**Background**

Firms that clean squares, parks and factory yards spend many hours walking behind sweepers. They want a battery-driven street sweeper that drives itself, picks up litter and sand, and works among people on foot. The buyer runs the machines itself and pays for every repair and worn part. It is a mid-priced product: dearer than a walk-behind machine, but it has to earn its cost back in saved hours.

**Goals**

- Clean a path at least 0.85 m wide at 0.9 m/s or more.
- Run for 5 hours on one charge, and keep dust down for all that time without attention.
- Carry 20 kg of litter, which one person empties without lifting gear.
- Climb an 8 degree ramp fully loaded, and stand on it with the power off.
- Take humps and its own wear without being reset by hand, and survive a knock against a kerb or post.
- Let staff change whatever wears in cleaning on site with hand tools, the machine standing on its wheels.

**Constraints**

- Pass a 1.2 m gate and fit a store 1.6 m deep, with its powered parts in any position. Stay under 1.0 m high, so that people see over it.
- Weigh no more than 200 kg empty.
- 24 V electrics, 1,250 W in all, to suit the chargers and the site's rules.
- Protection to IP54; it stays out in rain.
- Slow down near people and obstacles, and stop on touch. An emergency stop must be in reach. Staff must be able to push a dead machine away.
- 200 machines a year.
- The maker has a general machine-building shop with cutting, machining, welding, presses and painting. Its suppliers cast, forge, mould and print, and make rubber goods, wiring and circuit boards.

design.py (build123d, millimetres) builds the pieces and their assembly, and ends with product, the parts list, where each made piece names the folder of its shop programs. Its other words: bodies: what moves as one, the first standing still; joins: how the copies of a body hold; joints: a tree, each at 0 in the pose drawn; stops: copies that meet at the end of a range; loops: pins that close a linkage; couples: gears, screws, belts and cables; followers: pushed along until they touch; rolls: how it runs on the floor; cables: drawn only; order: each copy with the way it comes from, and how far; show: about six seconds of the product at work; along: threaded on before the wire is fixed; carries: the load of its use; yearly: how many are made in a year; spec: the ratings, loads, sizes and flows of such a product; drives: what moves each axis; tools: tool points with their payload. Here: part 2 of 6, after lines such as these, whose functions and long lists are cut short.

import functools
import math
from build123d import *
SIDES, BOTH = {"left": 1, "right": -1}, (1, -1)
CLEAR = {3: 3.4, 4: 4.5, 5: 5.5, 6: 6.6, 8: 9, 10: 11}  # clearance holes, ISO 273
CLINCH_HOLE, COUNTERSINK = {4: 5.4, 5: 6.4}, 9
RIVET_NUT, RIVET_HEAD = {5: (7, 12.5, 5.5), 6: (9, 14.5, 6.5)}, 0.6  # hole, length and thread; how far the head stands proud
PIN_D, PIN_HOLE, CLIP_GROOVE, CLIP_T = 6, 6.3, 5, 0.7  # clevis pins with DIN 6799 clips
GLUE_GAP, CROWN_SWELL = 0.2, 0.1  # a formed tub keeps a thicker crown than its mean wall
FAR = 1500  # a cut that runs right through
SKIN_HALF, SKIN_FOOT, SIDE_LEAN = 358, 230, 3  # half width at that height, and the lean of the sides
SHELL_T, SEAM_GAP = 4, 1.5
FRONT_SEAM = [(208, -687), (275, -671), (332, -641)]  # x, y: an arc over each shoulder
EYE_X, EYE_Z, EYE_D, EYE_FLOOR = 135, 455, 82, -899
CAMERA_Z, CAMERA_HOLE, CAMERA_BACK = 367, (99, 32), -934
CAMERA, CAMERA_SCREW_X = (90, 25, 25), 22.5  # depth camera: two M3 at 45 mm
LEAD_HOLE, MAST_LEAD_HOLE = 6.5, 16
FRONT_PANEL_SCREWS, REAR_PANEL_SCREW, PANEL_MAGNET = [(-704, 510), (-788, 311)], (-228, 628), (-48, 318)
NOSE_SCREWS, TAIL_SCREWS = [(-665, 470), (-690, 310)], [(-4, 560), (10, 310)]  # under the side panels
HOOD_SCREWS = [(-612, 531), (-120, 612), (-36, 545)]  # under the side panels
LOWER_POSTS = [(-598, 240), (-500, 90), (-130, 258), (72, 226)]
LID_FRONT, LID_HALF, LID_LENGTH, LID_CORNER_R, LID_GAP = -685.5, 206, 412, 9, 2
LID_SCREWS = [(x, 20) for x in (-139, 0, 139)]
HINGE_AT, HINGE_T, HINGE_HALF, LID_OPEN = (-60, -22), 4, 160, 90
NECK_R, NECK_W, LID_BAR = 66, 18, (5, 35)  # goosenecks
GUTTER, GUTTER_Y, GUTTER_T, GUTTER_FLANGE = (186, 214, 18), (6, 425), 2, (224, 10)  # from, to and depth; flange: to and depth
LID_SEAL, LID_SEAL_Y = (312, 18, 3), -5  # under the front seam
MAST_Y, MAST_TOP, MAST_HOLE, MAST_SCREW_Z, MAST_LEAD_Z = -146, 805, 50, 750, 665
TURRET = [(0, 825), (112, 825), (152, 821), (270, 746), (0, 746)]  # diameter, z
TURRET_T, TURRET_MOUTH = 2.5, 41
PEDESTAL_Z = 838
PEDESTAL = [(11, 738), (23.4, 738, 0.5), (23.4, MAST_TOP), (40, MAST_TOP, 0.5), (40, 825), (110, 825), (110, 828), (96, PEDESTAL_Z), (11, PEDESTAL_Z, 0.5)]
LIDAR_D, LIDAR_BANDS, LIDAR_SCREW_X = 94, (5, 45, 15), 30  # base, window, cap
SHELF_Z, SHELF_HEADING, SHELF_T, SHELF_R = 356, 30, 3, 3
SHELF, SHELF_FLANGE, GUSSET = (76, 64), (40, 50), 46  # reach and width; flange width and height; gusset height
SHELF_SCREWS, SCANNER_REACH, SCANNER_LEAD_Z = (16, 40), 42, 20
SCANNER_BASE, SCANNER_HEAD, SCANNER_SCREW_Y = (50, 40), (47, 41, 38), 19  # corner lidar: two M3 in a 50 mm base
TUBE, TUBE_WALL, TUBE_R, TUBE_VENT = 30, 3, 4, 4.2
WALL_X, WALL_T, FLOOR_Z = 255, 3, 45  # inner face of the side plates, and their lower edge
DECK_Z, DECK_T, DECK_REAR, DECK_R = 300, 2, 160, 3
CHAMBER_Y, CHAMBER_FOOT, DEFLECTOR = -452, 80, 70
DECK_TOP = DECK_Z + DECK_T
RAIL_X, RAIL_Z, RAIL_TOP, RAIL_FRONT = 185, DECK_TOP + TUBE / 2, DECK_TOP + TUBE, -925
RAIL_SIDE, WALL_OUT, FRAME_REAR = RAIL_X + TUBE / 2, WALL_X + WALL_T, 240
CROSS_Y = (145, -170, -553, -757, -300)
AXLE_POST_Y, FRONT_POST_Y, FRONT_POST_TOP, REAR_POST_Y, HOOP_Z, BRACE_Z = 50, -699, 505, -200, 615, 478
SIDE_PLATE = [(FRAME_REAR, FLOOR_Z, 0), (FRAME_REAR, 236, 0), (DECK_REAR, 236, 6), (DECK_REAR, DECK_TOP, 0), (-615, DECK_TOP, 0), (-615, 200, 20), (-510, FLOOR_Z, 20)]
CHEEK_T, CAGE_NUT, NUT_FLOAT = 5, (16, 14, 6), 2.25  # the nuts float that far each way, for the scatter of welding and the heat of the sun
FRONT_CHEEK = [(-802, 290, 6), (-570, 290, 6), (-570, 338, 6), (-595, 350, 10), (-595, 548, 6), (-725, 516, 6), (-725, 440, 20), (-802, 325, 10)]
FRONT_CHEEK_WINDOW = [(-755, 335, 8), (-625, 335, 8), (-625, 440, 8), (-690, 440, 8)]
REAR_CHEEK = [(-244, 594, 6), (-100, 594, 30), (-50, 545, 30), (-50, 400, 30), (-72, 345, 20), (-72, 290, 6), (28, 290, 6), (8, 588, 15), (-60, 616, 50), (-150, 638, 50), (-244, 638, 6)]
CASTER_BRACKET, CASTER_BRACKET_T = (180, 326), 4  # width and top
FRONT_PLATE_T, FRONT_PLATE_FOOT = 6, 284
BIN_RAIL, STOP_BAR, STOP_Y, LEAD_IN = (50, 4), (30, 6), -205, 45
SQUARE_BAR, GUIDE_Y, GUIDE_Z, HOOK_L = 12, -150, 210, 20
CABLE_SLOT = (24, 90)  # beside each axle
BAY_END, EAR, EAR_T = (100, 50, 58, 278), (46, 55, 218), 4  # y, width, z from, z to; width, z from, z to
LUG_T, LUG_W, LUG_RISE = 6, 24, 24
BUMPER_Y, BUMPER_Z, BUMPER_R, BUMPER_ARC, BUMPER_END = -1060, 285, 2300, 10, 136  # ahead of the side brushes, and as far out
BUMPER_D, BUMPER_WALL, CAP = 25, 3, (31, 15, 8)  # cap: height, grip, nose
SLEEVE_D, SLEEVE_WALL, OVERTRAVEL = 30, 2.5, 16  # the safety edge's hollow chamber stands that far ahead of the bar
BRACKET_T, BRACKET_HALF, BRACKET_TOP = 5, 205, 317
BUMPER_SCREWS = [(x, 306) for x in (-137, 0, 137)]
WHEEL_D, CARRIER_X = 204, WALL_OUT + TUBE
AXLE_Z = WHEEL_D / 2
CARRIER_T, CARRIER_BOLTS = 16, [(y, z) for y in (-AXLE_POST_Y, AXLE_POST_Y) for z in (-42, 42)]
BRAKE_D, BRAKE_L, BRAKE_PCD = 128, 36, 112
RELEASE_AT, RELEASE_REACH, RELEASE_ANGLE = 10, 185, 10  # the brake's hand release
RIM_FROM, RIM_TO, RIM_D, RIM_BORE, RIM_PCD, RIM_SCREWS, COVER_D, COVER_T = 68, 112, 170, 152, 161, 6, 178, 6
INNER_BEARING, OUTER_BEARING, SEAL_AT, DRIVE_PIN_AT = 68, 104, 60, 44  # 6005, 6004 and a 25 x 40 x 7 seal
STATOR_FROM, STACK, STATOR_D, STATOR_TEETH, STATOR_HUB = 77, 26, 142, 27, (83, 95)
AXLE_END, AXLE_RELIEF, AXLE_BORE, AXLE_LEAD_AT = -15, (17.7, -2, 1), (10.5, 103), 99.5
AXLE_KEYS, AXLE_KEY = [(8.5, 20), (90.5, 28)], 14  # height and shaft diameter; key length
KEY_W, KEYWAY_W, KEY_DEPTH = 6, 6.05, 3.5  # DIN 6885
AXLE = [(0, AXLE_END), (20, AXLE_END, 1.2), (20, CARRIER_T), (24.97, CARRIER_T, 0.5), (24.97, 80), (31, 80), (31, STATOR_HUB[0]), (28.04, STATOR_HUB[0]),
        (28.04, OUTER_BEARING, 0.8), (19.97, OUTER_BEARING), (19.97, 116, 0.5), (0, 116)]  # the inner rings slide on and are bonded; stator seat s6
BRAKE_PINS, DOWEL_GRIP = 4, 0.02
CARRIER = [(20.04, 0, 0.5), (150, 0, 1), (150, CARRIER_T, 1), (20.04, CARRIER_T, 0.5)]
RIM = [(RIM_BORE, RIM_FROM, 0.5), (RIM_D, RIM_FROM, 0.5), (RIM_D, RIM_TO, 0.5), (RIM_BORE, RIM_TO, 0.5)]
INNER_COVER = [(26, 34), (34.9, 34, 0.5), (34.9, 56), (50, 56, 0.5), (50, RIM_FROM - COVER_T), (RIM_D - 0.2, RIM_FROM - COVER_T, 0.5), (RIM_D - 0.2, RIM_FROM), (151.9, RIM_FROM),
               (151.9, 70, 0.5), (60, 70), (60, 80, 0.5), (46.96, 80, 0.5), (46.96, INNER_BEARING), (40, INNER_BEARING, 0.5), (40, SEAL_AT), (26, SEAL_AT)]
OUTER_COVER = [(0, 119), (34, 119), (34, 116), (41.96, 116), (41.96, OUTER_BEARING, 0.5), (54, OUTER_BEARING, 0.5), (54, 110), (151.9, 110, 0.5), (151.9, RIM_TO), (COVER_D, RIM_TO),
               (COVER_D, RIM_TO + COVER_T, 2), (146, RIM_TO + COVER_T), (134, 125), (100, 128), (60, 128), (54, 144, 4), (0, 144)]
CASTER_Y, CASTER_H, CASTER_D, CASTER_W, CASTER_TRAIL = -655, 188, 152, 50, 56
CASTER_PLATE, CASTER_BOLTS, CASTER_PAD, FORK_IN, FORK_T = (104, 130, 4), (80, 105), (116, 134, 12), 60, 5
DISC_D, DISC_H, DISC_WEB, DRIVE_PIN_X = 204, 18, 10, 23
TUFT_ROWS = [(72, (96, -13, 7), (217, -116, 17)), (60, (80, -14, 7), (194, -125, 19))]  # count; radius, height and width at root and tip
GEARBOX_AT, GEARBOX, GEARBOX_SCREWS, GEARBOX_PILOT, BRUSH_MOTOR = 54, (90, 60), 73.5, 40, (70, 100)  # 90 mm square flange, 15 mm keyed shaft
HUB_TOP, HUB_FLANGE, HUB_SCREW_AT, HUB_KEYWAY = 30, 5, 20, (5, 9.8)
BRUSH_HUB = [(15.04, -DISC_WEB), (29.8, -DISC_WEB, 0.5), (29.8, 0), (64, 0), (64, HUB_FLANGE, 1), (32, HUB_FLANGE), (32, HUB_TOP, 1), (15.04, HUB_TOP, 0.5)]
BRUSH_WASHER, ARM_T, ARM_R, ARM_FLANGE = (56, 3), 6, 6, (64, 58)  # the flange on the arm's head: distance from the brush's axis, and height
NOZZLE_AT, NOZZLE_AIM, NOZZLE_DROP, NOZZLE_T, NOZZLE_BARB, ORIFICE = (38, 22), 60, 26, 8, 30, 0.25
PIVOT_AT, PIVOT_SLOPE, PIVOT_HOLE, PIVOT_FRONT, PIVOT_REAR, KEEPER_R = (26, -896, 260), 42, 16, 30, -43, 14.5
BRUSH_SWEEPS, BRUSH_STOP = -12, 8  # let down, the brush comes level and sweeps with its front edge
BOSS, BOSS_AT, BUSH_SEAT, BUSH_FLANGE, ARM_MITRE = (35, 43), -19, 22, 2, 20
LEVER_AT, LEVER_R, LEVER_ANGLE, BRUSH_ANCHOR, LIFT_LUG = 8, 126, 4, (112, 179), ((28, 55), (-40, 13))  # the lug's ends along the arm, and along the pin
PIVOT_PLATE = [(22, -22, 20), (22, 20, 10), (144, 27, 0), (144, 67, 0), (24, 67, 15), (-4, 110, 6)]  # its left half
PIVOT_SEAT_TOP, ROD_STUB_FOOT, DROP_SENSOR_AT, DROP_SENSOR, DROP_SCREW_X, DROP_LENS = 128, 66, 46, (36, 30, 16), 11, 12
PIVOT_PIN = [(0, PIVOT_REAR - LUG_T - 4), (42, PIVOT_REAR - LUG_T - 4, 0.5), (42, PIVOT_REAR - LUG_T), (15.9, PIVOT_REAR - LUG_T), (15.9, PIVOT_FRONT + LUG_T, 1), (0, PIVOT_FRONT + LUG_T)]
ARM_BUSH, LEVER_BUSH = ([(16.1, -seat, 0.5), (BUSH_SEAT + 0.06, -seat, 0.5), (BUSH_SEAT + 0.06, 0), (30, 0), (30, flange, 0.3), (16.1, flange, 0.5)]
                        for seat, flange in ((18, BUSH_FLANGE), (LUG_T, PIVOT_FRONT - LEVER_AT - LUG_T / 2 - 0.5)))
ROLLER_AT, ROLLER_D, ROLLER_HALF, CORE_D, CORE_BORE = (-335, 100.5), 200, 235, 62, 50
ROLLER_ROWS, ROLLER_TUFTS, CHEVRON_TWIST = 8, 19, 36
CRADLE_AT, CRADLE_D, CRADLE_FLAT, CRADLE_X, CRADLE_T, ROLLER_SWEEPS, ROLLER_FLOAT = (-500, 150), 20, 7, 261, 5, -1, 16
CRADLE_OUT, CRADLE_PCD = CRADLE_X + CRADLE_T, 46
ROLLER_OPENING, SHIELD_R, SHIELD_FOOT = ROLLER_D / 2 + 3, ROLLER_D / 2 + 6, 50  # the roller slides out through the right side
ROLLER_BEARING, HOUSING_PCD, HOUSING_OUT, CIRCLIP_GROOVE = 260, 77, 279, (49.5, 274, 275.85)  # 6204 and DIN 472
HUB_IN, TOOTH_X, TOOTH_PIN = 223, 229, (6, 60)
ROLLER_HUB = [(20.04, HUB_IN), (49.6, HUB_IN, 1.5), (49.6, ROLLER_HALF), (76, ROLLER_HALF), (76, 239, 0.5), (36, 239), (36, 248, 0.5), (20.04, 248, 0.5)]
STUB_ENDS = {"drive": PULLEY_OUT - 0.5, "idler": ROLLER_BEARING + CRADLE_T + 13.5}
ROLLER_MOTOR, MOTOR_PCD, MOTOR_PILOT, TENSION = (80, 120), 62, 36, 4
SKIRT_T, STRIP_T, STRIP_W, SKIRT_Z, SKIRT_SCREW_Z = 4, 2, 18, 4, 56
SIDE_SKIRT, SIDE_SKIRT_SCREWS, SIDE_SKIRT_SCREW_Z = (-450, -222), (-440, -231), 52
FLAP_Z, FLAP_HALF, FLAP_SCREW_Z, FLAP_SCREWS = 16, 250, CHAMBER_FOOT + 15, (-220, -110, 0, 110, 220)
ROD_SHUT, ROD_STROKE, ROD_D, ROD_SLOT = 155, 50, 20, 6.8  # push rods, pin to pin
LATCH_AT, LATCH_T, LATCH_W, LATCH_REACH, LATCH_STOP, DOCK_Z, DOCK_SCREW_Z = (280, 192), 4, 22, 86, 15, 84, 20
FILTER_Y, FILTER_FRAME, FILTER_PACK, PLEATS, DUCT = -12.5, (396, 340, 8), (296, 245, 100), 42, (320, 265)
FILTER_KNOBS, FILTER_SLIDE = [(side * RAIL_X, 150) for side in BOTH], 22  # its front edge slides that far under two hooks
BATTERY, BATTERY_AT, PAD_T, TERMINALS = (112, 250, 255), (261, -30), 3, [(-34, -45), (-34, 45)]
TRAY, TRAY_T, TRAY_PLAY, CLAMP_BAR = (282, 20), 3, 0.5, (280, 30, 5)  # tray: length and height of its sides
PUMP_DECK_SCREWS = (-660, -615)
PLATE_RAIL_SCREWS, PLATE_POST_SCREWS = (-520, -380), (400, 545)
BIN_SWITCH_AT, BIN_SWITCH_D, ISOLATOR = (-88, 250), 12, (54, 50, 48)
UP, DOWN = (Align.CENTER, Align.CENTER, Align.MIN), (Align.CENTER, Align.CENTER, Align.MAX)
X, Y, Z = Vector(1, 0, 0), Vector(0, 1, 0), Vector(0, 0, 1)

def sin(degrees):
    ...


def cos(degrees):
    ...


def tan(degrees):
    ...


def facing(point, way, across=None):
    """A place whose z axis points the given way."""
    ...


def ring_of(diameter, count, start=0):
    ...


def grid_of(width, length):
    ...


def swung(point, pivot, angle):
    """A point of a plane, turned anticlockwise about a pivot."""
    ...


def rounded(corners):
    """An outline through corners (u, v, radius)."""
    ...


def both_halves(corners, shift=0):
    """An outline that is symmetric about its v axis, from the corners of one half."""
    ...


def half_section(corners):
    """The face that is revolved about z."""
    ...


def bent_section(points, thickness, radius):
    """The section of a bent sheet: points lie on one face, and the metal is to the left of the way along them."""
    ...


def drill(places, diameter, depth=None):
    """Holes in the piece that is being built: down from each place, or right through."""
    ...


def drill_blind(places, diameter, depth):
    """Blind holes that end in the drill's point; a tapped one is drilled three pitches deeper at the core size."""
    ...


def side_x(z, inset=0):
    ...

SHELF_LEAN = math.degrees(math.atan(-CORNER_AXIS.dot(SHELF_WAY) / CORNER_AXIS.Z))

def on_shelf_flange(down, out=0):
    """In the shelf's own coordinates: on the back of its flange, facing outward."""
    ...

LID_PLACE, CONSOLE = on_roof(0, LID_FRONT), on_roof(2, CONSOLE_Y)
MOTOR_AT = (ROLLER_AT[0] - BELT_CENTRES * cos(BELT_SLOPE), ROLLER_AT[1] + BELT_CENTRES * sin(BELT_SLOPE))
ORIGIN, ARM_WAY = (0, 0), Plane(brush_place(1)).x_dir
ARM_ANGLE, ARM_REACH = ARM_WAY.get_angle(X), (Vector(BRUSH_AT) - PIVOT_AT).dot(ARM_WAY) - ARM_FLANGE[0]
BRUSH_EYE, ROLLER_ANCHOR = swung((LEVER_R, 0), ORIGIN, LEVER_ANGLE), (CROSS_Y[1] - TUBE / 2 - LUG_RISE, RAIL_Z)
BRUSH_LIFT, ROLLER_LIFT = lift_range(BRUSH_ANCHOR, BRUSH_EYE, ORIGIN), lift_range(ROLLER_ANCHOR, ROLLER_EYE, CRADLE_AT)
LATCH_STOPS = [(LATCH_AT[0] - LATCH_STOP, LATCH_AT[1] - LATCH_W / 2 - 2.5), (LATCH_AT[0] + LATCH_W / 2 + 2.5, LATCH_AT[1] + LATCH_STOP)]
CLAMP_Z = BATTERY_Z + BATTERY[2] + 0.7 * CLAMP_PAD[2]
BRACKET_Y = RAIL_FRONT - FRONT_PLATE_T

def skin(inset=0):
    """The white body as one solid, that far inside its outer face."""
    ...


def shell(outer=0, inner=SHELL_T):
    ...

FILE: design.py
def make_left_gutter():  # bonded under the hood; it leads the rain from the lid's side seam forward, past the electrics
    (inner, outer, deep), (flange, thick), t = GUTTER, GUTTER_FLANGE, GUTTER_T
    with BuildPart() as gutter:
        with BuildSketch(Plane.XZ.offset(-GUTTER_Y[1])):
            add(rounded([(inner, 0), (inner, -deep, 2 * t), (outer, -deep, 2 * t), (outer, -thick), (flange, -thick), (flange, 0), (outer - t, 0),
                         (outer - t, t - deep, t), (inner + t, t - deep, t), (inner + t, 0)]))
        extrude(amount=GUTTER_Y[1] - GUTTER_Y[0], dir=-Y)
        add(LID_PLACE.inverse() * skin(SHELL_T), mode=Mode.INTERSECT)
    return gutter.part


def make_right_gutter():
    with BuildPart() as gutter:
        add(mirror(make_left_gutter(), Plane.YZ, mode=Mode.PRIVATE))
    return gutter.part


def make_lid_seal():
    return pad(*LID_SEAL)


def make_hinge_bracket():  # bonded under the nose
    y, z = HINGE_AT
    with BuildPart() as bracket:
        with BuildSketch(Plane.XZ.offset(-y)):
            add(bent_section([(HINGE_HALF, z - 10), (HINGE_HALF, -SHELL_T), (-HINGE_HALF, -SHELL_T), (-HINGE_HALF, z - 10)], HINGE_T, HINGE_T))
        extrude(amount=20, both=True)
        drill([facing((0, y, z), X)], 6)
    return bracket.part


def make_lid_hinge():  # two goosenecks that swing the lid clear of the nose's edge
    y, z = HINGE_AT
    outer = HINGE_HALF + HINGE_T
    edge = Vector(FRONT_SEAM[0][1] - SEAM_GAP / 2, 0) - Vector(LID_FRONT, 0)  # the nose's edge, which stops the open lid past its centre
    slope = Plane(LID_PLACE).y_dir
    edge = Vector(edge.X / slope.Y - SHELL_T * slope.Z / slope.Y - y, -SHELL_T - z)
    spoke = math.degrees(math.atan2(edge.Y, edge.X) - math.asin(NECK_W / 2 / edge.length)) - LID_OPEN
    with BuildPart() as hinge:
        with BuildSketch(Plane.XZ):
            add(bent_section([(outer, z - NECK_R - 30), (outer, -SHELL_T), (-outer, -SHELL_T), (-outer, z - NECK_R - 30)], HINGE_T, HINGE_T))
        extrude(amount=2 * NECK_R, both=True)
        with BuildSketch(Plane.YZ):
            with Locations((y, z)):
                Circle(NECK_R + NECK_W)
                Circle(NECK_R, mode=Mode.SUBTRACT)
            add(rounded([(y, z), (y + FAR, z), (y + FAR * cos(spoke), z + FAR * sin(spoke))]), mode=Mode.INTERSECT)
            with Locations(Location((y, z), spoke) * Pos((NECK_R + NECK_W / 2) / 2, 0)):
                SlotCenterToCenter(NECK_R + NECK_W / 2, NECK_W)
            add(rounded([(y + NECK_R, z), (y + NECK_R + NECK_W, z), (LID_BAR[1], z + 7), (LID_BAR[1], 0), (LID_BAR[0], 0), (LID_BAR[0], z + 7)]))
        extrude(amount=outer, both=True, mode=Mode.INTERSECT)
        drill([facing((0, y, z), X)], 8.2)
        drill(LID_SCREWS, 4)
    return hinge.part


def make_left_eye_cup():
    axis, radius = facing((EYE_X, EYE_FLOOR, EYE_Z), -Y), EYE_D / 2 - 0.3
    with BuildPart() as cup:
        with Locations(axis):
            Cylinder(radius + 9, 80, align=UP)
        add(shell(SHELL_T + GLUE_GAP, SHELL_T + 3), mode=Mode.INTERSECT)  # the flange that is bonded behind the face
        revolve(axis * half_section([(0, -3), (58, -3), (2 * radius, 13), (2 * radius, 60), (0, 60)]), Axis(axis.position, -Y))
        revolve(axis * half_section([(0, 0), (54, 0), (2 * radius - 3, 24), (2 * radius - 3, 70), (0, 70)]), Axis(axis.position, -Y), mode=Mode.SUBTRACT)
        add(skin(), mode=Mode.INTERSECT)
        drill([axis], 30.5)
    return cup.part


def make_right_eye_cup():
    with BuildPart() as cup:
        add(mirror(make_left_eye_cup(), Plane.YZ, mode=Mode.PRIVATE))
    return cup.part


def make_camera_bezel():
    back = Plane(facing((0, CAMERA_BACK, CAMERA_Z), -Y, X))
    with BuildPart() as bezel:
        with BuildSketch(back):
            SlotOverall(CAMERA_HOLE[0] + 18, CAMERA_HOLE[1] + 18)
        extrude(amount=60)
        add(shell(SHELL_T + GLUE_GAP, SHELL_T + 3), mode=Mode.INTERSECT)
        with BuildSketch(back.offset(-3)):
            SlotOverall(CAMERA_HOLE[0] - 0.6, CAMERA_HOLE[1] - 0.6)
        extrude(amount=60)
        with BuildSketch(back):
            SlotOverall(CAMERA[0] + 0.8, CAMERA[1] + 0.8)
        extrude(amount=60, mode=Mode.SUBTRACT)
        add(skin(), mode=Mode.INTERSECT)
        drill([back.location * Pos(s * CAMERA_SCREW_X, 0) for s in (-1, 1)], CLEAR[3])
        drill([back.location], 14)  # for the plug
    return bezel.part


def turret_form(inset=0):
    with BuildPart() as form:
        with BuildSketch(Plane.XZ):
            half = [(d / 2, z, 10 if k == 2 else 0) for k, (d, z) in enumerate(TURRET)][1:-1]
            add(rounded(half + [(-r, z, radius) for r, z, radius in half[::-1]]))
            if inset:
                offset(amount=-inset, kind=Kind.INTERSECTION)
            split(bisect_by=Plane.YZ)
        revolve(axis=Axis.Z)
    return form.part


def turret_plan():
    """Seen from above: the line along which the turret's wall stands on the roof."""
    (top, high), (foot, low) = TURRET[2:4]
    inset = TURRET_T * math.hypot((foot - top) / 2, high - low) / (high - low)
    points = []
    for x, y in ring_of(2, 16):
        start, end = (Vector(x * (d / 2 - inset), y * (d / 2 - inset) + MAST_Y, z - 0.2) for d, z in TURRET[2:4])
        met = skin().find_intersection_points(Axis(start, end - start))[0][0]
        points.append((met.X, met.Y - MAST_Y))
    with BuildSketch() as plan:
        with BuildLine():
            Spline(*points, periodic=True)
        make_face()
    return plan.sketch


def make_turret():
    with BuildPart() as turret:
        add(turret_form())
        add(turret_form(TURRET_T), mode=Mode.SUBTRACT)
        extrude(Pos(0, 0, TURRET[3][1] + 2 * TURRET_T) * turret_plan(), amount=FAR, dir=Z, mode=Mode.INTERSECT)
        drill([(0, 0, TURRET[0][1])], TURRET_MOUTH)
        drill([(s * LIDAR_SCREW_X, 0, TURRET[0][1]) for s in BOTH], CLEAR[4])
    return turret.part


def make_pedestal():
    with BuildPart() as pedestal:
        revolve(half_section(PEDESTAL), Axis.Z)
        drill([(s * LIDAR_SCREW_X, 0, PEDESTAL_Z) for s in (-1, 1)], CLEAR[4])
        drill([facing((0, -TUBE / 2, MAST_SCREW_Z), -Y)], 5, TUBE / 2)
    return pedestal.part


def make_lidar_shelf():
    (reach, width), (flange_w, flange_h), root = SHELF, SHELF_FLANGE, 8
    with BuildPart() as shelf:
        with BuildSketch(Plane.YZ.offset(root)):
            add(bent_section([(width / 2, -GUSSET), (width / 2, 0), (-width / 2, 0), (-width / 2, -GUSSET)], SHELF_T, SHELF_R))
        extrude(amount=reach - root)
        with BuildSketch(Plane.XZ):
            add(rounded([(root, 1), (reach, 1), (reach, -9), (root + 12, -GUSSET, 2), (root, -GUSSET, 2)]))
        extrude(amount=width, both=True, mode=Mode.INTERSECT)
        with BuildSketch(Plane.XZ):
            add(bent_section([(root + 1, 0), (0, 0), (flange_h * sin(SHELF_LEAN), -flange_h * cos(SHELF_LEAN))], SHELF_T, SHELF_R))
        extrude(amount=flange_w / 2, both=True)
        drill([on_shelf_flange(down, SHELF_T) for down in SHELF_SCREWS], CLINCH_HOLE[4], SHELF_T)
        drill([(SCANNER_REACH, s * SCANNER_SCREW_Y) for s in (-1, 1)], CLEAR[3])
    return shelf.part


# ======== Bumper

def bumper_line(end=BUMPER_END):
    """The bar's middle line, with a straight at each end."""
    tip = Vector(BUMPER_R * sin(BUMPER_ARC), BUMPER_R * (1 - cos(BUMPER_ARC)))
    out = tip + Vector(cos(BUMPER_ARC), sin(BUMPER_ARC)) * end
    with BuildLine() as line:
        Line((-out.X, out.Y), (-tip.X, tip.Y))
        ThreePointArc((-tip.X, tip.Y), (0, 0), tip)
        Line(tip, out)
    return line.wire()


def make_bumper_bar():
    path = bumper_line()
    with BuildPart() as bar:
        with BuildSketch(Plane(path @ 0, z_dir=path % 0)):
            Circle(BUMPER_D / 2)
            Circle(BUMPER_D / 2 - BUMPER_WALL, mode=Mode.SUBTRACT)
        sweep(path=path)
    return bar.part


def make_bumper_bracket():
    with BuildPart() as bracket:
        with BuildSketch(Plane.YZ):
            add(bent_section([(BUMPER_Y, BUMPER_Z - BRACKET_T / 2), (BRACKET_Y, BUMPER_Z - BRACKET_T / 2), (BRACKET_Y, BRACKET_TOP)], BRACKET_T, BRACKET_T))
        extrude(amount=BRACKET_HALF, both=True)
        with Locations((0, BUMPER_Y + BUMPER_R)):
            Cylinder(BUMPER_R - BUMPER_D / 2, FAR, mode=Mode.INTERSECT)
        with BuildSketch():
            with Locations(*[(x, BRACKET_Y - 28) for x in (-170, 170)]):
                SlotOverall(32, 10)
        extrude(amount=FAR, mode=Mode.SUBTRACT)
        drill([facing((x, BRACKET_Y, z), Y) for x, z in BUMPER_SCREWS], CLEAR[6], BRACKET_T)
    return bracket.part


def make_bumper_sleeve():  # its chamber gives enough for a stop from creeping speed
    path = bumper_line(BUMPER_END - CAP[1])
    with BuildPart() as sleeve:
        with BuildSketch(Plane(path @ 0, x_dir=Z.cross(path % 0), z_dir=path % 0)):
            with Locations((-OVERTRAVEL / 2, 0)):
                SlotCenterToCenter(OVERTRAVEL, SLEEVE_D)
                SlotCenterToCenter(OVERTRAVEL, SLEEVE_D - 2 * SLEEVE_WALL, mode=Mode.SUBTRACT)
            Circle(SLEEVE_D / 2 - 0.2)
            Circle(BUMPER_D / 2 + 0.1, mode=Mode.SUBTRACT)
            Rectangle(SLEEVE_D, 20, align=(Align.MIN, Align.CENTER), mode=Mode.SUBTRACT)
        sweep(path=path)
    return sleeve.part


def make_bumper_cap():
    high, grip, nose = CAP
    with BuildPart() as cap:
        with BuildSketch(Plane.XY.offset(-grip)):
            with Locations((-OVERTRAVEL / 2, 0)):
                SlotCenterToCenter(OVERTRAVEL, high)
        extrude(amount=grip + nose)
        fillet(cap.edges().group_by(Axis.Z)[-1], nose - 1)
        drill([(0, 0, 0)], 0.97 * BUMPER_D, grip)
    return cap.part


# ======== Welded frame

def tube(start, end, mitres=(0, 0), vent=True):
    """Square tube along z. A mitre leans an end with the sides, which lean toward +y of the piece."""
    with BuildPart() as length:
        with BuildSketch(Plane.XY.offset(start - TUBE)):
            RectangleRounded(TUBE, TUBE, TUBE_R)
            RectangleRounded(TUBE - 2 * TUBE_WALL, TUBE - 2 * TUBE_WALL, TUBE_R - TUBE_WALL, mode=Mode.SUBTRACT)
        extrude(amount=end - start + 2 * TUBE)
        split(bisect_by=Plane((0, 0, start), z_dir=(0, -sin(mitres[0]), cos(mitres[0]))))
        split(bisect_by=Plane((0, 0, end), z_dir=(0, -sin(mitres[1]), -cos(mitres[1]))))
        if vent:  # lets the air out while both ends are welded shut
            drill([facing((TUBE / 2, 0, (start + end) / 2), X)], TUBE_VENT, TUBE_WALL + 1)
    return length.part


def bevelled_bar(width, thickness, length):
    """Bar along z whose far end is sawn back on its +y side, as a lead-in."""
    with BuildPart() as bar:
        Box(width, thickness, length, align=UP)
        split(bisect_by=Plane((0, -thickness / 2, length), z_dir=(0, -sin(LEAD_IN), -cos(LEAD_IN))))
    return bar.part


def on_tube(way, along):
    return facing(way * TUBE / 2 + Z * along, way)


def make_rail():
    """Along y, with +y of the piece upward; both sides are drilled, so that it serves left and right."""
    with BuildPart() as rail:
        add(tube(-DECK_REAR, -RAIL_FRONT, vent=False))
        drill([on_tube(Y, -FILTER_Y - FILTER_KNOBS[0][1])], RIVET_NUT[6][0], TUBE_WALL + 1)
        drill([on_tube(Y, -y) for y in PUMP_DECK_SCREWS] + [on_tube(X * s, -y) for y in PLATE_RAIL_SCREWS for s in (-1, 1)], RIVET_NUT[5][0], TUBE_WALL + 1)
    return rail.part


def make_cross_tube():
    return tube(TUBE / 2 - RAIL_X, RAIL_X - TUBE / 2)


def make_short_outrigger():
    return tube(RAIL_SIDE, CARRIER_X, vent=False)


def make_long_outrigger():
    return tube(RAIL_SIDE, side_x(RAIL_Z, SHELL_T + CHEEK_T), (0, SIDE_LEAN))


def make_brace():
    return tube(RAIL_SIDE, side_x(BRACE_Z, SHELL_T + CHEEK_T), (0, SIDE_LEAN))


def make_hoop_tube():
    half = side_x(HOOP_Z, SHELL_T + CHEEK_T)
    return tube(-half, half, (SIDE_LEAN, SIDE_LEAN))


def make_rod_stub():  # with a cross tube on its end it carries the push rods of both brushes
    return tube(ROD_STUB_FOOT, BRUSH_ANCHOR[1] + LUG_RISE, vent=False)


def make_axle_post():  # solid, since the carrier's screws clamp it
    with BuildPart() as post:
        with Locations((0, 0, FLOOR_Z)):
            Box(TUBE, TUBE, DECK_TOP - FLOOR_Z, align=UP)
        drill([on_tube(X, AXLE_Z + z) for _, z in CARRIER_BOLTS[:2]], CLEAR[8])
    return post.part


def make_front_post():
    return tube(RAIL_TOP, FRONT_POST_TOP - LUG_T)


def make_post_cap():
    with BuildPart() as cap:
        with BuildSketch():
            RectangleRounded(TUBE, TUBE, TUBE_R)
        extrude(amount=-LUG_T)
    return cap.part


def make_rear_post():
    with BuildPart() as post:
        add(tube(RAIL_TOP, HOOP_Z - TUBE / 2, vent=False))
        drill([on_tube(X, z) for z in PLATE_POST_SCREWS], RIVET_NUT[5][0], TUBE_WALL + 1)
    return post.part


def make_mast_foot():
    return tube(REAR_POST_Y + TUBE / 2, MAST_Y + TUBE / 2, vent=False)


def make_mast():
    with BuildPart() as mast:
        add(tube(HOOP_Z + TUBE / 2, MAST_TOP, vent=False))
        drill([on_tube(-Y, MAST_SCREW_Z)], CLEAR[5], TUBE_WALL + 1)
        drill([on_tube(-X, MAST_LEAD_Z)], MAST_LEAD_HOLE, TUBE_WALL + 1)
    return mast.part


def make_side_plate():
    lowest, highest = (Vector(swung(MOTOR_AT, CRADLE_AT, angle)) for angle in (ROLLER_LIFT[0], ROLLER_FLOAT))
    with BuildPart() as plate:
        with BuildSketch():
            add(rounded(SIDE_PLATE))
            with Locations(ROLLER_AT):
                Circle(ROLLER_OPENING, mode=Mode.SUBTRACT)
            SlotCenterPoint((lowest + highest) / 2, highest, ROLLER_MOTOR[0] + 8, mode=Mode.SUBTRACT)
            SlotCenterPoint((0, AXLE_Z + CABLE_SLOT[1] / 2), (0, AXLE_Z), CABLE_SLOT[0], mode=Mode.SUBTRACT)
        extrude(amount=WALL_T)
        drill([CRADLE_AT], 30.4)
        drill([BIN_SWITCH_AT], BIN_SWITCH_D + 0.5)
        drill([(y, AXLE_Z + z) for y, z in CARRIER_BOLTS], CLEAR[8])
        drill(LOWER_POSTS + [(y, SIDE_SKIRT_SCREW_Z) for y in SIDE_SKIRT_SCREWS], CLEAR[5])
        drill([Vector(CRADLE_AT) + p for p in ring_of(CRADLE_PCD, 3, 30)], 3)
    return plate.part


def make_deck():
    """Roof of the roller chamber and of the bin's tunnel; its front leads the litter up and over the roller."""
    with BuildPart() as deck:
        with BuildSketch(Plane.YZ):
            add(bent_section([(CHAMBER_Y, CHAMBER_FOOT), (CHAMBER_Y, DECK_Z - DEFLECTOR), (CHAMBER_Y + DEFLECTOR, DECK_Z), (DECK_REAR, DECK_Z)], DECK_T, DECK_R))
        extrude(amount=WALL_X, both=True)
        with BuildSketch(Plane.XY.offset(DECK_Z)):
            with Locations((0, FILTER_Y)):
                RectangleRounded(*DUCT, 10)
        extrude(amount=DECK_T, mode=Mode.SUBTRACT)
        drill([facing((x, CHAMBER_Y, FLAP_SCREW_Z), Y) for x in FLAP_SCREWS], CLINCH_HOLE[5], DECK_T)
    return deck.part


def make_caster_bracket():
    (width, top), front, rear, floor = CASTER_BRACKET, CROSS_Y[3] + TUBE / 2, CROSS_Y[2] - TUBE / 2, CASTER_H + CASTER_PAD[2]
    with BuildPart() as bracket:
        with BuildSketch(Plane.YZ):
            add(bent_section([(front, top), (front, floor), (rear, floor), (rear, top)], CASTER_BRACKET_T, CASTER_BRACKET_T))
        extrude(amount=width / 2, both=True)
    return bracket.part


def make_battery_tray():
    (length, high), half = TRAY, BATTERY[0] / 2 + TRAY_PLAY + TRAY_T
    with BuildPart() as tray:
        with BuildSketch(Plane.XZ):
            add(bent_section([(-half, high), (-half, 0), (half, 0), (half, high)], TRAY_T, TRAY_T))
        extrude(amount=length / 2, both=True)
    return tray.part


def make_battery_post():
    with BuildPart() as post:
        Box(SQUARE_BAR, SQUARE_BAR, CLAMP_Z - RAIL_TOP - TRAY_T, align=DOWN)
        drill_blind([Pos()], 6, 14)
    return post.part


def make_caster_pad():
    with BuildPart() as pad:
        with BuildSketch():
            RectangleRounded(*CASTER_PAD[:2], 8)
        extrude(amount=CASTER_PAD[2])
        drill(grid_of(*CASTER_BOLTS), 10)
    return pad.part


def make_front_plate():
    with BuildPart() as plate:
        with BuildSketch():
            add(rounded([(-RAIL_SIDE, FRONT_PLATE_FOOT, 5), (RAIL_SIDE, FRONT_PLATE_FOOT, 5), (RAIL_SIDE, RAIL_TOP, 3), (-RAIL_SIDE, RAIL_TOP, 3)]))
        extrude(amount=FRONT_PLATE_T)
        drill(BUMPER_SCREWS, 6)
    return plate.part


def make_front_cheek():
    with BuildPart() as cheek:
        with BuildSketch():
            add(rounded(FRONT_CHEEK))
            add(rounded(FRONT_CHEEK_WINDOW), mode=Mode.SUBTRACT)
        extrude(amount=CHEEK_T)
        drill(FRONT_PANEL_SCREWS, 5 + 2 * NUT_FLOAT)
        drill(NOSE_SCREWS + HOOD_SCREWS[:1], 4 + 2 * NUT_FLOAT)
    return cheek.part


def make_rear_cheek():
    with BuildPart() as cheek:
        with BuildSketch():
            add(rounded(REAR_CHEEK))
        extrude(amount=CHEEK_T)
        drill([REAR_PANEL_SCREW], 5 + 2 * NUT_FLOAT)
        drill(TAIL_SCREWS + HOOD_SCREWS[1:], 4 + 2 * NUT_FLOAT)
    return cheek.part


def make_bin_rail():
    return bevelled_bar(*BIN_RAIL, FRAME_REAR - STOP_Y)


def make_bin_guide():  # keeps the bin off the studs, screw heads and leads in its tunnel
    return bevelled_bar(SQUARE_BAR, SQUARE_BAR, FRAME_REAR - GUIDE_Y)


def make_filter_hook():
    return bevelled_bar(*STOP_BAR, HOOK_L)


def make_stop_bar():
    with BuildPart() as bar:
        Box(*STOP_BAR, 2 * WALL_X)
        drill([facing((SKIRT_SCREW_Z - FLOOR_Z - STOP_BAR[0] / 2, 0, x), Y) for x in FLAP_SCREWS], 5)
    return bar.part


def make_bearer():
    with BuildPart() as bar:
        Box(*STOP_BAR, 2 * RAIL_X - TUBE)
    return bar.part


def make_bay_end():
    with BuildPart() as plate:
        with BuildSketch():
            add(rounded([(0, BAY_END[2]), (BAY_END[1], BAY_END[2], 12), (BAY_END[1], BAY_END[3], 4), (0, BAY_END[3])]))
        extrude(amount=WALL_T / 2, both=True)
    return plate.part

def make_latch_ear():
    with BuildPart() as ear:
        with BuildSketch():
            add(rounded([(0, EAR[1]), (EAR[0], EAR[1], 10), (EAR[0], EAR[2], 10), (0, EAR[2])]))
        extrude(amount=EAR_T / 2, both=True)
        drill([(LATCH_AT[0] - WALL_OUT, LATCH_AT[1])], 6)
        drill([(LATCH_AT[0] - WALL_OUT, DOCK_Z + way * DOCK_SCREW_Z) for way in (-1, 1)], 4)
        drill([(LATCH_AT[0] - WALL_OUT, DOCK_Z)], 10.5)
        drill([(x - WALL_OUT, z) for x, z in LATCH_STOPS], 5 - DOWEL_GRIP)
    return ear.part


def make_rod_lug():
    with BuildPart() as lug:
        with BuildSketch():
            add(rounded([(-LUG_W / 2, -LUG_RISE), (LUG_W / 2, -LUG_RISE), (9, 10, 8), (-9, 10, 8)]))
        extrude(amount=LUG_T / 2, both=True)
        drill([(0, 0)], PIN_HOLE)
    return lug.part


def make_pivot_plate():  # carries the front ends of both brush arms' pins, and the drop sensor
    with BuildPart() as plate:
        extrude(both_halves(PIVOT_PLATE, PIVOT_AT[0]), amount=LUG_T)
        drill([(s * PIVOT_AT[0], 0) for s in BOTH], PIVOT_HOLE)
        drill([(s * DROP_SCREW_X, DROP_SENSOR_AT) for s in BOTH], CLEAR[4])
    return plate.part


def make_pivot_seat():  # carries the pins' rear ends; its sloping edges are the arms' upper stops
    tongue, end, angle = PIVOT_PLATE[0], PIVOT_PLATE[2][0], ARM_ANGLE + BRUSH_STOP
    stop = lambda u: TUBE / 2 / cos(angle) + u * tan(angle)
    with BuildPart() as plate:
        extrude(both_halves([tongue, (tongue[0], stop(tongue[0]), 6), (end, stop(end), 0), (end, PIVOT_SEAT_TOP, 0)], PIVOT_AT[0]), amount=-LUG_T)
        drill([(s * PIVOT_AT[0], 0) for s in BOTH], PIVOT_HOLE)
        drill([(s * (PIVOT_AT[0] - KEEPER_R), 0) for s in BOTH], 5)
    return plate.part


# ======== Hub motors and caster

def keyseat(height, diameter, length):
    """In the shaft that is being built: a seat for a parallel key on its +y side."""
    with BuildSketch(Plane((0, diameter / 2 - KEY_DEPTH, height), x_dir=Z, z_dir=Y)) as seat:
        SlotOverall(length, KEY_W)
    extrude(seat.sketch, amount=2 * KEY_DEPTH, mode=Mode.SUBTRACT)


def key_place(height, diameter):
    return facing((0, diameter / 2 - KEY_DEPTH, height), Y, Z)


def keyway(reach, width=KEYWAY_W):
    """In the hub that is being built: a keyway on its +y side."""
    Box(width, reach, FAR, align=(Align.CENTER, Align.MIN, Align.CENTER), mode=Mode.SUBTRACT)


def groove(diameter, start, end, inside=False):
    """In the round piece that is being built: a groove down to that diameter."""
    other = 0 if inside else diameter + 20
    revolve(half_section([(other, start), (diameter, start), (diameter, end), (other, end)]), Axis.Z, mode=Mode.SUBTRACT)


def make_axle():
    with BuildPart() as axle:
        revolve(half_section(AXLE), Axis.Z)
        groove(*AXLE_RELIEF)
        drill_blind([facing((0, 0, AXLE_END), -Z)], AXLE_BORE[0], AXLE_BORE[1] - AXLE_END)  # the motor's cable runs through it
        drill([facing((0, -16, AXLE_LEAD_AT), -Y)], 7, 16)
        for height, diameter in AXLE_KEYS:
            keyseat(height, diameter, AXLE_KEY)
    return axle.part


CARRIER_KEYWAY = 10 + KEY_W - KEY_DEPTH + 0.3


def make_carrier():
    with BuildPart() as carrier:
        revolve(half_section(CARRIER), Axis.Z)
        keyway(CARRIER_KEYWAY)
        drill(CARRIER_BOLTS, 8)
        drill(ring_of(BRAKE_PCD, 3, 90), 6)
    return carrier.part


def make_rim():
    with BuildPart() as rim:
        revolve(half_section(RIM), Axis.Z)
        drill_blind([facing((*p, z), Z * way) for p in ring_of(RIM_PCD, RIM_SCREWS) for z, way in ((RIM_FROM, -1), (RIM_TO, 1))], 4, 10)
    return rim.part


def make_inner_cover():  # its sleeve turns the brake's disc
    with BuildPart() as cover:
        revolve(half_section(INNER_COVER), Axis.Z)
        drill(ring_of(RIM_PCD, RIM_SCREWS), CLEAR[4])
        drill([facing((*p, DRIVE_PIN_AT), (*p, 0)) for p in ring_of(40, BRAKE_PINS)], 5 - DOWEL_GRIP, 10)
    return cover.part


def make_outer_cover():
    with BuildPart() as cover:
        revolve(half_section(OUTER_COVER), Axis.Z)
        drill(ring_of(RIM_PCD, RIM_SCREWS), CLEAR[4])
    return cover.part


def make_tyre():
    with BuildPart() as tyre:
        with BuildSketch(Plane.XZ):
            add(rounded([(RIM_D / 2 + 0.05, RIM_FROM), (WHEEL_D / 2, RIM_FROM, 4), (WHEEL_D / 2, RIM_TO, 4), (RIM_D / 2 + 0.05, RIM_TO)]))
        revolve(axis=Axis.Z)
    return tyre.part


def make_magnet_ring():  # 30 poles
    with BuildPart() as ring:
        with BuildSketch(Plane.XY.offset(STATOR_FROM - 1)):
            Circle(RIM_BORE / 2 - 0.05)
            Circle(STATOR_D / 2 + 0.6, mode=Mode.SUBTRACT)
            with PolarLocations(STATOR_D / 2, 30):
                Rectangle(7, 1.2, mode=Mode.SUBTRACT)
        extrude(amount=STACK + 2)
    return ring.part


STATOR_YOKE, TOOTH_W, COIL = (43, 49), 8, (50, 67, 0.9, 4)  # radii; coil: radii, gap to the next coil, and overhang
HALL, HALL_R, HALL_PITCH = (1.5, 4, 4), 70, 8  # three latches, a third of a pole pair apart
HALL_TAB, HALL_HEADER = (36, 26), (2.5, 12)  # the tab's inner radius and width; the pin header that carries it


def make_stator():
    with BuildPart() as stator:
        with BuildSketch(Plane.XY.offset(STATOR_FROM)):
            Circle(STATOR_D / 2)
            Circle(STATOR_D / 2 - 3, mode=Mode.SUBTRACT)
            with PolarLocations(STATOR_D / 2, STATOR_TEETH, 180 / STATOR_TEETH):
                Rectangle(8, 2.5, mode=Mode.SUBTRACT)
            with PolarLocations((STATOR_D / 2 - 1 + STATOR_YOKE[0]) / 2, STATOR_TEETH):
                Rectangle(STATOR_D / 2 - 1 - STATOR_YOKE[0], TOOTH_W)
            Circle(STATOR_YOKE[1])
            Circle(STATOR_YOKE[0], mode=Mode.SUBTRACT)
        extrude(amount=STACK)
        start, end, web = *STATOR_HUB, 2 * STATOR_YOKE[0] + 2
        revolve(half_section([(28, start, 0.5), (42, start), (42, start + 4), (web, start + 4), (web, start + 9), (42, start + 9), (42, end), (28, end, 0.5)]), Axis.Z)
        drill(ring_of(64, 6), 14)
        keyway(14 + KEY_W - KEY_DEPTH + 0.3)
    return stator.part


def make_windings():  # each coil widens outward with its slots
    inner, outer, gap, overhang = COIL
    with BuildPart() as coil:
        with BuildSketch(Plane.XY.offset(STATOR_FROM - overhang)):
            add(rounded([(r, s * (r * tan(180 / STATOR_TEETH) - gap / 2)) for s in BOTH for r in (inner, outer)[::s]]))
        extrude(amount=STACK + 2 * overhang, dir=Z)
        fillet(coil.edges().group_by(Axis.X)[1], overhang)
        with Locations((0, 0, STATOR_FROM)):
            Box(STATOR_D, TOOTH_W, STACK, align=UP, mode=Mode.SUBTRACT)
    with BuildPart() as windings:
        revolve(half_section([(2 * inner - 4, STATOR_FROM - 3), (2 * inner + 4, STATOR_FROM - 3), (2 * inner + 4, STATOR_FROM - 1), (2 * inner - 4, STATOR_FROM - 1)]), Axis.Z)
        with PolarLocations(0, STATOR_TEETH):
            add(coil.part)
    return windings.part


def make_encoder_board():  # the encoder's read head, and a tab over the windings that holds the Hall sensors beside the magnets
    tab_at, (tab_from, tab_width) = STATOR_FROM + STACK + COIL[3], HALL_TAB
    with BuildPart() as board:
        with BuildSketch(Plane.XY.offset(OUTER_BEARING - 4)):
            Circle(41)
            Circle(27, mode=Mode.SUBTRACT)
        extrude(amount=1.6)
        with BuildSketch(Plane.XY.offset(OUTER_BEARING - 4)):
            with Locations(*ring_of(70, 3, 90)):
                Circle(3)
        extrude(amount=STATOR_HUB[0] + 9 - OUTER_BEARING + 4)
        with Locations((31, 0, OUTER_BEARING - 2.4)):
            Box(6, 8, 2, align=UP)
        with BuildSketch(Plane.XY.offset(tab_at)):
            with Locations((-tab_from, 0)):
                Rectangle(STATOR_D, tab_width, align=(Align.MAX, Align.CENTER))
            Circle(STATOR_D / 2, mode=Mode.INTERSECT)
        extrude(amount=1.6)
        with Locations((-tab_from - HALL_HEADER[0], 0, tab_at)):
            Box(*HALL_HEADER, tab_at - OUTER_BEARING + 2.4, align=DOWN)
        with Locations((0, 0, tab_at)), PolarLocations(HALL_R, 3, 180 - HALL_PITCH, 3 * HALL_PITCH):
            Box(*HALL, align=DOWN)
    return board.part


def make_code_ring():
    with BuildPart() as ring:
        revolve(half_section([(54.1, OUTER_BEARING + 0.5), (68, OUTER_BEARING + 0.5), (68, 110), (54.1, 110)]), Axis.Z)
    return ring.part


def make_brake():  # coil, armature and friction plate
    screws = ring_of(BRAKE_PCD, 3, 90)
    with BuildPart() as brake:
        for start, end in ((0, 20), (20.3, 25), (32, BRAKE_L)):
            with Locations((0, 0, start)):
                Cylinder(BRAKE_D / 2, end - start, align=UP)
        with Locations(*screws):
            Cylinder(5, BRAKE_L, align=UP)
        drill([(0, 0)], 49)
        drill(screws, CLEAR[6])
        drill([facing((0, way * BRAKE_D / 2, RELEASE_AT), Y * way) for way in BOTH], 6.1, 4)
    return brake.part


def make_brake_lever():  # points to the rear; pushed outward it latches and frees the wheel
    inner = BRAKE_D / 2 + 4
    with BuildPart() as lever:
        with BuildSketch():
            Circle(inner + 4)
            Circle(inner, mode=Mode.SUBTRACT)
            split(bisect_by=Plane.YZ.offset(-8))
        extrude(amount=6, both=True)
        with Locations(*[facing((0, way * (inner + 1), 0), -Y * way) for way in BOTH]):
            Cylinder(3, 8.8, align=UP)
        with Locations(facing((inner + 1, 0, 0), X)):
            Cylinder(4, RELEASE_REACH - inner, align=UP)
        with Locations((RELEASE_REACH, 0, 0)):
            Sphere(11)
    return lever.part


def make_brake_disc():
    with BuildPart() as disc:
        revolve(half_section([(35, 20), (48, 20), (48, 25), (100, 25), (100, 32), (48, 32), (48, BRAKE_L), (35, BRAKE_L)]), Axis.Z)
        with PolarLocations(0, BRAKE_PINS // 2, angular_range=180):
            Box(43, 5.1, FAR, mode=Mode.SUBTRACT)
    return disc.part


def make_shaft_seal():  # 25 x 40 x 7
    with BuildPart() as seal:
        revolve(half_section([(26, 0), (40.25, 0, 0.4), (40.25, 7), (36, 7), (36, 2), (30, 2), (30, 6), (26.5, 6), (24.7, 4.5), (26, 2)]), Axis.Z)
    return seal.part


def make_caster_plate():
    with BuildPart() as plate:
        with BuildSketch():
            RectangleRounded(*CASTER_PLATE[:2], 10)
        extrude(amount=-CASTER_PLATE[2])
        drill(grid_of(*CASTER_BOLTS), CLEAR[10])
        revolve(half_section([(0, -4), (60, -4), (74, -10), (14, -10), (14, -21.2), (24, -21.2), (20, -25), (0, -25)]), Axis.Z)  # upper race and king pin
    return plate.part


def make_caster_fork():
    top, axle = -16, CASTER_D / 2 - CASTER_H
    with BuildPart() as fork:
        with BuildSketch(Plane.YZ):
            half = FORK_IN / 2 + FORK_T
            add(bent_section([(half, -CASTER_H), (half, top), (-half, top), (-half, -CASTER_H)], FORK_T, FORK_T))
        extrude(amount=CASTER_D, both=True)
        with BuildSketch(Plane.XZ):
            add(rounded([(32, top), (-32, top), (-44, -50, 30), (-CASTER_TRAIL - 25, axle + 8, 20), (-CASTER_TRAIL - 18, axle - 20, 14), (-CASTER_TRAIL + 26, axle - 20, 14), (24, -52, 30)]))
        extrude(amount=CASTER_D, both=True, mode=Mode.INTERSECT)
        revolve(half_section([(0, top), (76, top), (74, -10.2), (0, -10.2)]), Axis.Z)  # lower race
        drill([(0, 0, 0)], 14.2, 30)
        with Locations(facing((-CASTER_TRAIL, 0, axle), Y)):
            Cylinder(6, FORK_IN + 2 * FORK_T + 22)
        for s in (-1, 1):  # the axle's head and nut
            with BuildSketch(Plane((-CASTER_TRAIL, s * half, axle), z_dir=Y * s)):
                RegularPolygon(9, 6, major_radius=False)
            extrude(amount=8)
            with Locations(facing((17 - CASTER_TRAIL, s * half, axle + 36), Y * s)):
                Cone(12, 10, 2, align=UP)  # plug in the hole for a wheel lock
    return fork.part


def make_caster_wheel():
    r, w, hub = CASTER_D / 2, CASTER_W / 2, FORK_IN / 2 - 0.2
    half = [(6.1, hub), (18, hub), (20, w - 7), (r - 24, w - 7), (r - 20, w), (r, w, 7), (r, 8), (r - 2, 7), (r, 6)]
    with BuildPart() as wheel:
        with BuildSketch(Plane.XZ):
            add(rounded(half + [(p[0], -p[1], *p[2:]) for p in half[::-1]]))
        revolve(axis=Axis.Z)
    return wheel.part


# ======== Side brushes

def tuft(root, tip, widths, across):
    """A bundle of bristles that spreads from its root."""
    run = Vector(tip) - Vector(root)
    with BuildPart() as bundle:
        with BuildSketch(Plane(tip, x_dir=across, z_dir=-run)):
            RegularPolygon(widths[1] / 2, 6)
        extrude(amount=run.length, taper=math.degrees(math.atan((widths[1] - widths[0]) * cos(30) / 2 / run.length)))
    return bundle.part


def make_side_brush():
    with BuildPart() as brush:
        revolve(half_section([(30, 0), (DISC_D - 8, 0, 2), (DISC_D + 2, -DISC_H + 4), (DISC_D - 22, -DISC_H - 6), (130, -DISC_H - 6), (110, -DISC_WEB), (30, -DISC_WEB)]), Axis.Z)
        drill([(s * DRIVE_PIN_X, 0) for s in (-1, 1)], 5.2)
        for count, root, tip in TUFT_ROWS:
            with PolarLocations(0, count):
                add(tuft((root[0], 0, root[1]), (tip[0], 0, tip[1]), (root[2], tip[2]), Y))
    return brush.part


def make_brush_hub():
    with BuildPart() as hub:
        revolve(half_section(BRUSH_HUB), Axis.Z)
        keyway(HUB_KEYWAY[1], HUB_KEYWAY[0] + 0.05)
        drill([(s * DRIVE_PIN_X, 0) for s in (-1, 1)], 5 - DOWEL_GRIP)
        drill([facing((-20, 0, HUB_SCREW_AT), -X)], 5, 20)
    return hub.part


def make_brush_washer():
    with BuildPart() as washer:
        Cylinder(BRUSH_WASHER[0] / 2, BRUSH_WASHER[1], align=DOWN)
        drill([(0, 0)], CLEAR[8])
    return washer.part


def make_brush_gearmotor():
    (side, high), (can, length) = GEARBOX, BRUSH_MOTOR
    with BuildPart() as motor:
        with BuildSketch():
            RectangleRounded(side, side, 8)
        extrude(amount=high)
        with Locations(*[(x, y, high - 12) for x, y in grid_of(side, side)]):
            Cylinder(17, high - 28, align=DOWN, mode=Mode.SUBTRACT)  # relief between the flanges
        revolve(half_section([(0, high), (can + 4, high), (can + 4, high + 12), (can, high + 12), (can, high + length - 16), (can + 4, high + length - 16),
                              (can + 4, high + length, 4), (0, high + length)]), Axis.Z)
        Cylinder(GEARBOX_PILOT / 2, 4, align=DOWN)
        drill([facing((0, 0, -4), -Z)], 17.1, 34)
        drill([facing((*p, 0), -Z) for p in grid_of(GEARBOX_SCREWS, GEARBOX_SCREWS)], 6, 14)
    return motor.part


def make_brush_shaft():
    with BuildPart() as shaft:
        revolve(half_section([(0, -7), (15, -7, 0.5), (15, HUB_TOP), (17, HUB_TOP), (17, GEARBOX_AT + 29.9), (0, GEARBOX_AT + 29.9)]), Axis.Z)
        with BuildSketch(Plane((0, 0, 14), x_dir=Z, z_dir=Y)):  # sold with its key
            SlotOverall(25, HUB_KEYWAY[0])
        extrude(amount=HUB_KEYWAY[1] - 0.3)
        drill([facing((0, 0, -7), -Z)], 8, 18)
    return shaft.part


def make_left_brush_arm():
    """The arm's head: a foot under the gearmotor, whose inner end is bent up to the tube and carries the nozzle."""
    (reach, high), foot, seat = ARM_FLANGE, GEARBOX[0] / 2 + 3, Pos(0, 0, GEARBOX_AT)
    with BuildPart() as arm:
        with BuildSketch(Plane.XZ):
            add(bent_section([(foot, GEARBOX_AT), (ARM_T - reach, GEARBOX_AT), (ARM_T - reach, GEARBOX_AT + high)], ARM_T, ARM_R))
        extrude(amount=foot, both=True)
        fillet(arm.edges().filter_by(Axis.Z).group_by(Axis.X)[-1] + arm.edges().filter_by(Axis.X).group_by(Axis.Z)[-1], 8)
        drill([seat], GEARBOX_PILOT + 0.4, ARM_T)
        drill([seat * Pos(*p) for p in grid_of(GEARBOX_SCREWS, GEARBOX_SCREWS)], CLEAR[6], ARM_T)
        drill([seat * facing((-reach, -NOZZLE_AT[0], NOZZLE_AT[1]), -X)], 5, ARM_T)
    return arm.part


def make_right_brush_arm():
    with BuildPart() as arm:
        add(mirror(make_left_brush_arm(), Plane.XZ, mode=Mode.PRIVATE))
    return arm.part


def make_arm_tube():
    return tube(0, (ARM_REACH - BOSS[0] / 2) / cos(ARM_MITRE), (-ARM_MITRE, ARM_MITRE))


def make_arm_boss():
    with BuildPart() as boss:
        Box(BOSS[0], BOSS[0], BOSS[1])
        drill([(0, 0)], BUSH_SEAT)
    return boss.part


def make_lift_lug():  # reaches from the arm over its lever
    return pad(*(end - start for start, end in LIFT_LUG), LUG_T)


def make_brush_lever():
    with BuildPart() as lever:
        extrude(hull_of([(ORIGIN, TUBE / 2), (BRUSH_EYE, ROD_D / 2), (swung((LIFT_LUG[0][1], 0), ORIGIN, ARM_ANGLE), TUBE / 2)]), amount=LUG_T / 2, both=True)
        drill([ORIGIN], BUSH_SEAT)
        drill([BRUSH_EYE], PIN_HOLE)
    return lever.part


def make_arm_bush(section=ARM_BUSH):
    with BuildPart() as bush:
        revolve(half_section(section), Axis.Z)
    return bush.part


def make_lever_bush():
    return make_arm_bush(LEVER_BUSH)


def make_pivot_pin():  # one screw through its flange keeps it in
    with BuildPart() as pin:
        revolve(half_section(PIVOT_PIN), Axis.Z)
        drill([(-KEEPER_R, 0)], CLEAR[5])
    return pin.part


def make_nozzle():
    """A banjo block on the arm's flange (z = 0), a hose barb inward and a spray tip toward the ground ahead."""
    middle = Vector(0, -NOZZLE_DROP, NOZZLE_T / 2)
    with BuildPart() as nozzle:
        with BuildSketch():
            with Locations((0, -NOZZLE_DROP / 2)):
                SlotCenterToCenter(NOZZLE_DROP, 14, rotation=90)
        extrude(amount=NOZZLE_T)
        with Locations(middle):
            Cylinder(9, 22)
            Cylinder(3, NOZZLE_BARB - middle.Z, align=UP)
        with BuildSketch(Plane(middle, z_dir=-Y)):
            RegularPolygon(6, 6, major_radius=False)
        extrude(amount=16)
        with Locations(facing(middle - Y * 16, -Y)):
            Cone(5, 3, 6, align=UP)
        drill([middle + Z * 37], 4, 40)
        drill([facing(middle, Y)], 3, 21)
        drill([facing(middle, Y)], ORIFICE, 24)
        drill([(0, 0)], CLEAR[5])
    return nozzle.part


def make_rod_housing():
    with BuildPart() as housing:
        with BuildSketch(Plane.XY.offset(14)):
            with Locations((-19, 0)):
                SlotCenterToCenter(38, 42)
        extrude(amount=30)
        fillet(housing.edges().filter_by(GeomType.CIRCLE), 2.5)
        with Locations((-38, 0, 44)):
            Cylinder(17, 58, align=UP)
        revolve(half_section([(0, 44), (33, 44), (33, ROD_SHUT - 31), (36, ROD_SHUT - 31), (36, ROD_SHUT - 17, 1), (0, ROD_SHUT - 17)]), Axis.Z)
        Box(ROD_D, ROD_D, 15, align=UP)
        with Locations(facing((0, 0, 0), Y)):
            Cylinder(ROD_D / 2, ROD_D)
        Box(2 * ROD_D, ROD_SLOT, 26, mode=Mode.SUBTRACT)
        drill([facing((0, 0, 0), Y)], PIN_D + 0.1)
        drill([(0, 0, ROD_SHUT)], ROD_D + 0.2, ROD_SHUT - 43)
    return housing.part


def make_rod():
    with BuildPart() as rod:
        revolve(half_section([(0, 44 - ROD_SHUT), (ROD_D, 44 - ROD_SHUT), (ROD_D, ROD_D / 2, 2), (0, ROD_D / 2)]), Axis.Z)
        Box(2 * ROD_D, ROD_SLOT, 36, mode=Mode.SUBTRACT)
        drill([facing((0, 0, 0), Y)], PIN_D + 0.1)
    return rod.part


# ======== Main roller: round pieces are drawn along z at their distance from the middle

def make_roller():
    pitch = 2 * (ROLLER_HALF - 19) / (ROLLER_TUFTS - 1)
    with BuildPart() as roller:
        Cylinder(CORE_D / 2, 2 * ROLLER_HALF)
        with Locations((0, 0, -ROLLER_HALF), (0, 0, ROLLER_HALF)):
            Box(2 * CORE_D, TOOTH_PIN[0] + 0.2, 2 * (ROLLER_HALF - TOOTH_X + 5), mode=Mode.SUBTRACT)  # slots for the two drive teeth
        bristle, middle = tuft((CORE_D / 2 - 3, 0, 0), (ROLLER_D / 2, 0, 0), (9, 22), Z), (ROLLER_TUFTS - 1) / 2
        add([Location((0, 0, (k - middle) * pitch), (0, 0, 360 * row / ROLLER_ROWS + CHEVRON_TWIST * abs(k - middle) / middle)) * bristle
             for row in range(ROLLER_ROWS) for k in range(ROLLER_TUFTS)])
        drill([(0, 0)], CORE_BORE)
    return roller.part


def make_roller_hub():  # its flange keeps string off the bearing
    with BuildPart() as hub:
        revolve(half_section(ROLLER_HUB), Axis.Z)
        drill([facing((0, 0, TOOTH_X), X)], TOOTH_PIN[0] - DOWEL_GRIP)
    return hub.part


def stub_section(name):
    end, shoulder = STUB_ENDS[name], ROLLER_BEARING + (CRADLE_T if name == "idler" else 0)
    return [(0, HUB_IN), (20, HUB_IN, 0.5), (20, 248), (26, 248, 0.5), (26, shoulder, 0.5), (20.01, shoulder), (20.01, end, 0.5), (0, end)]
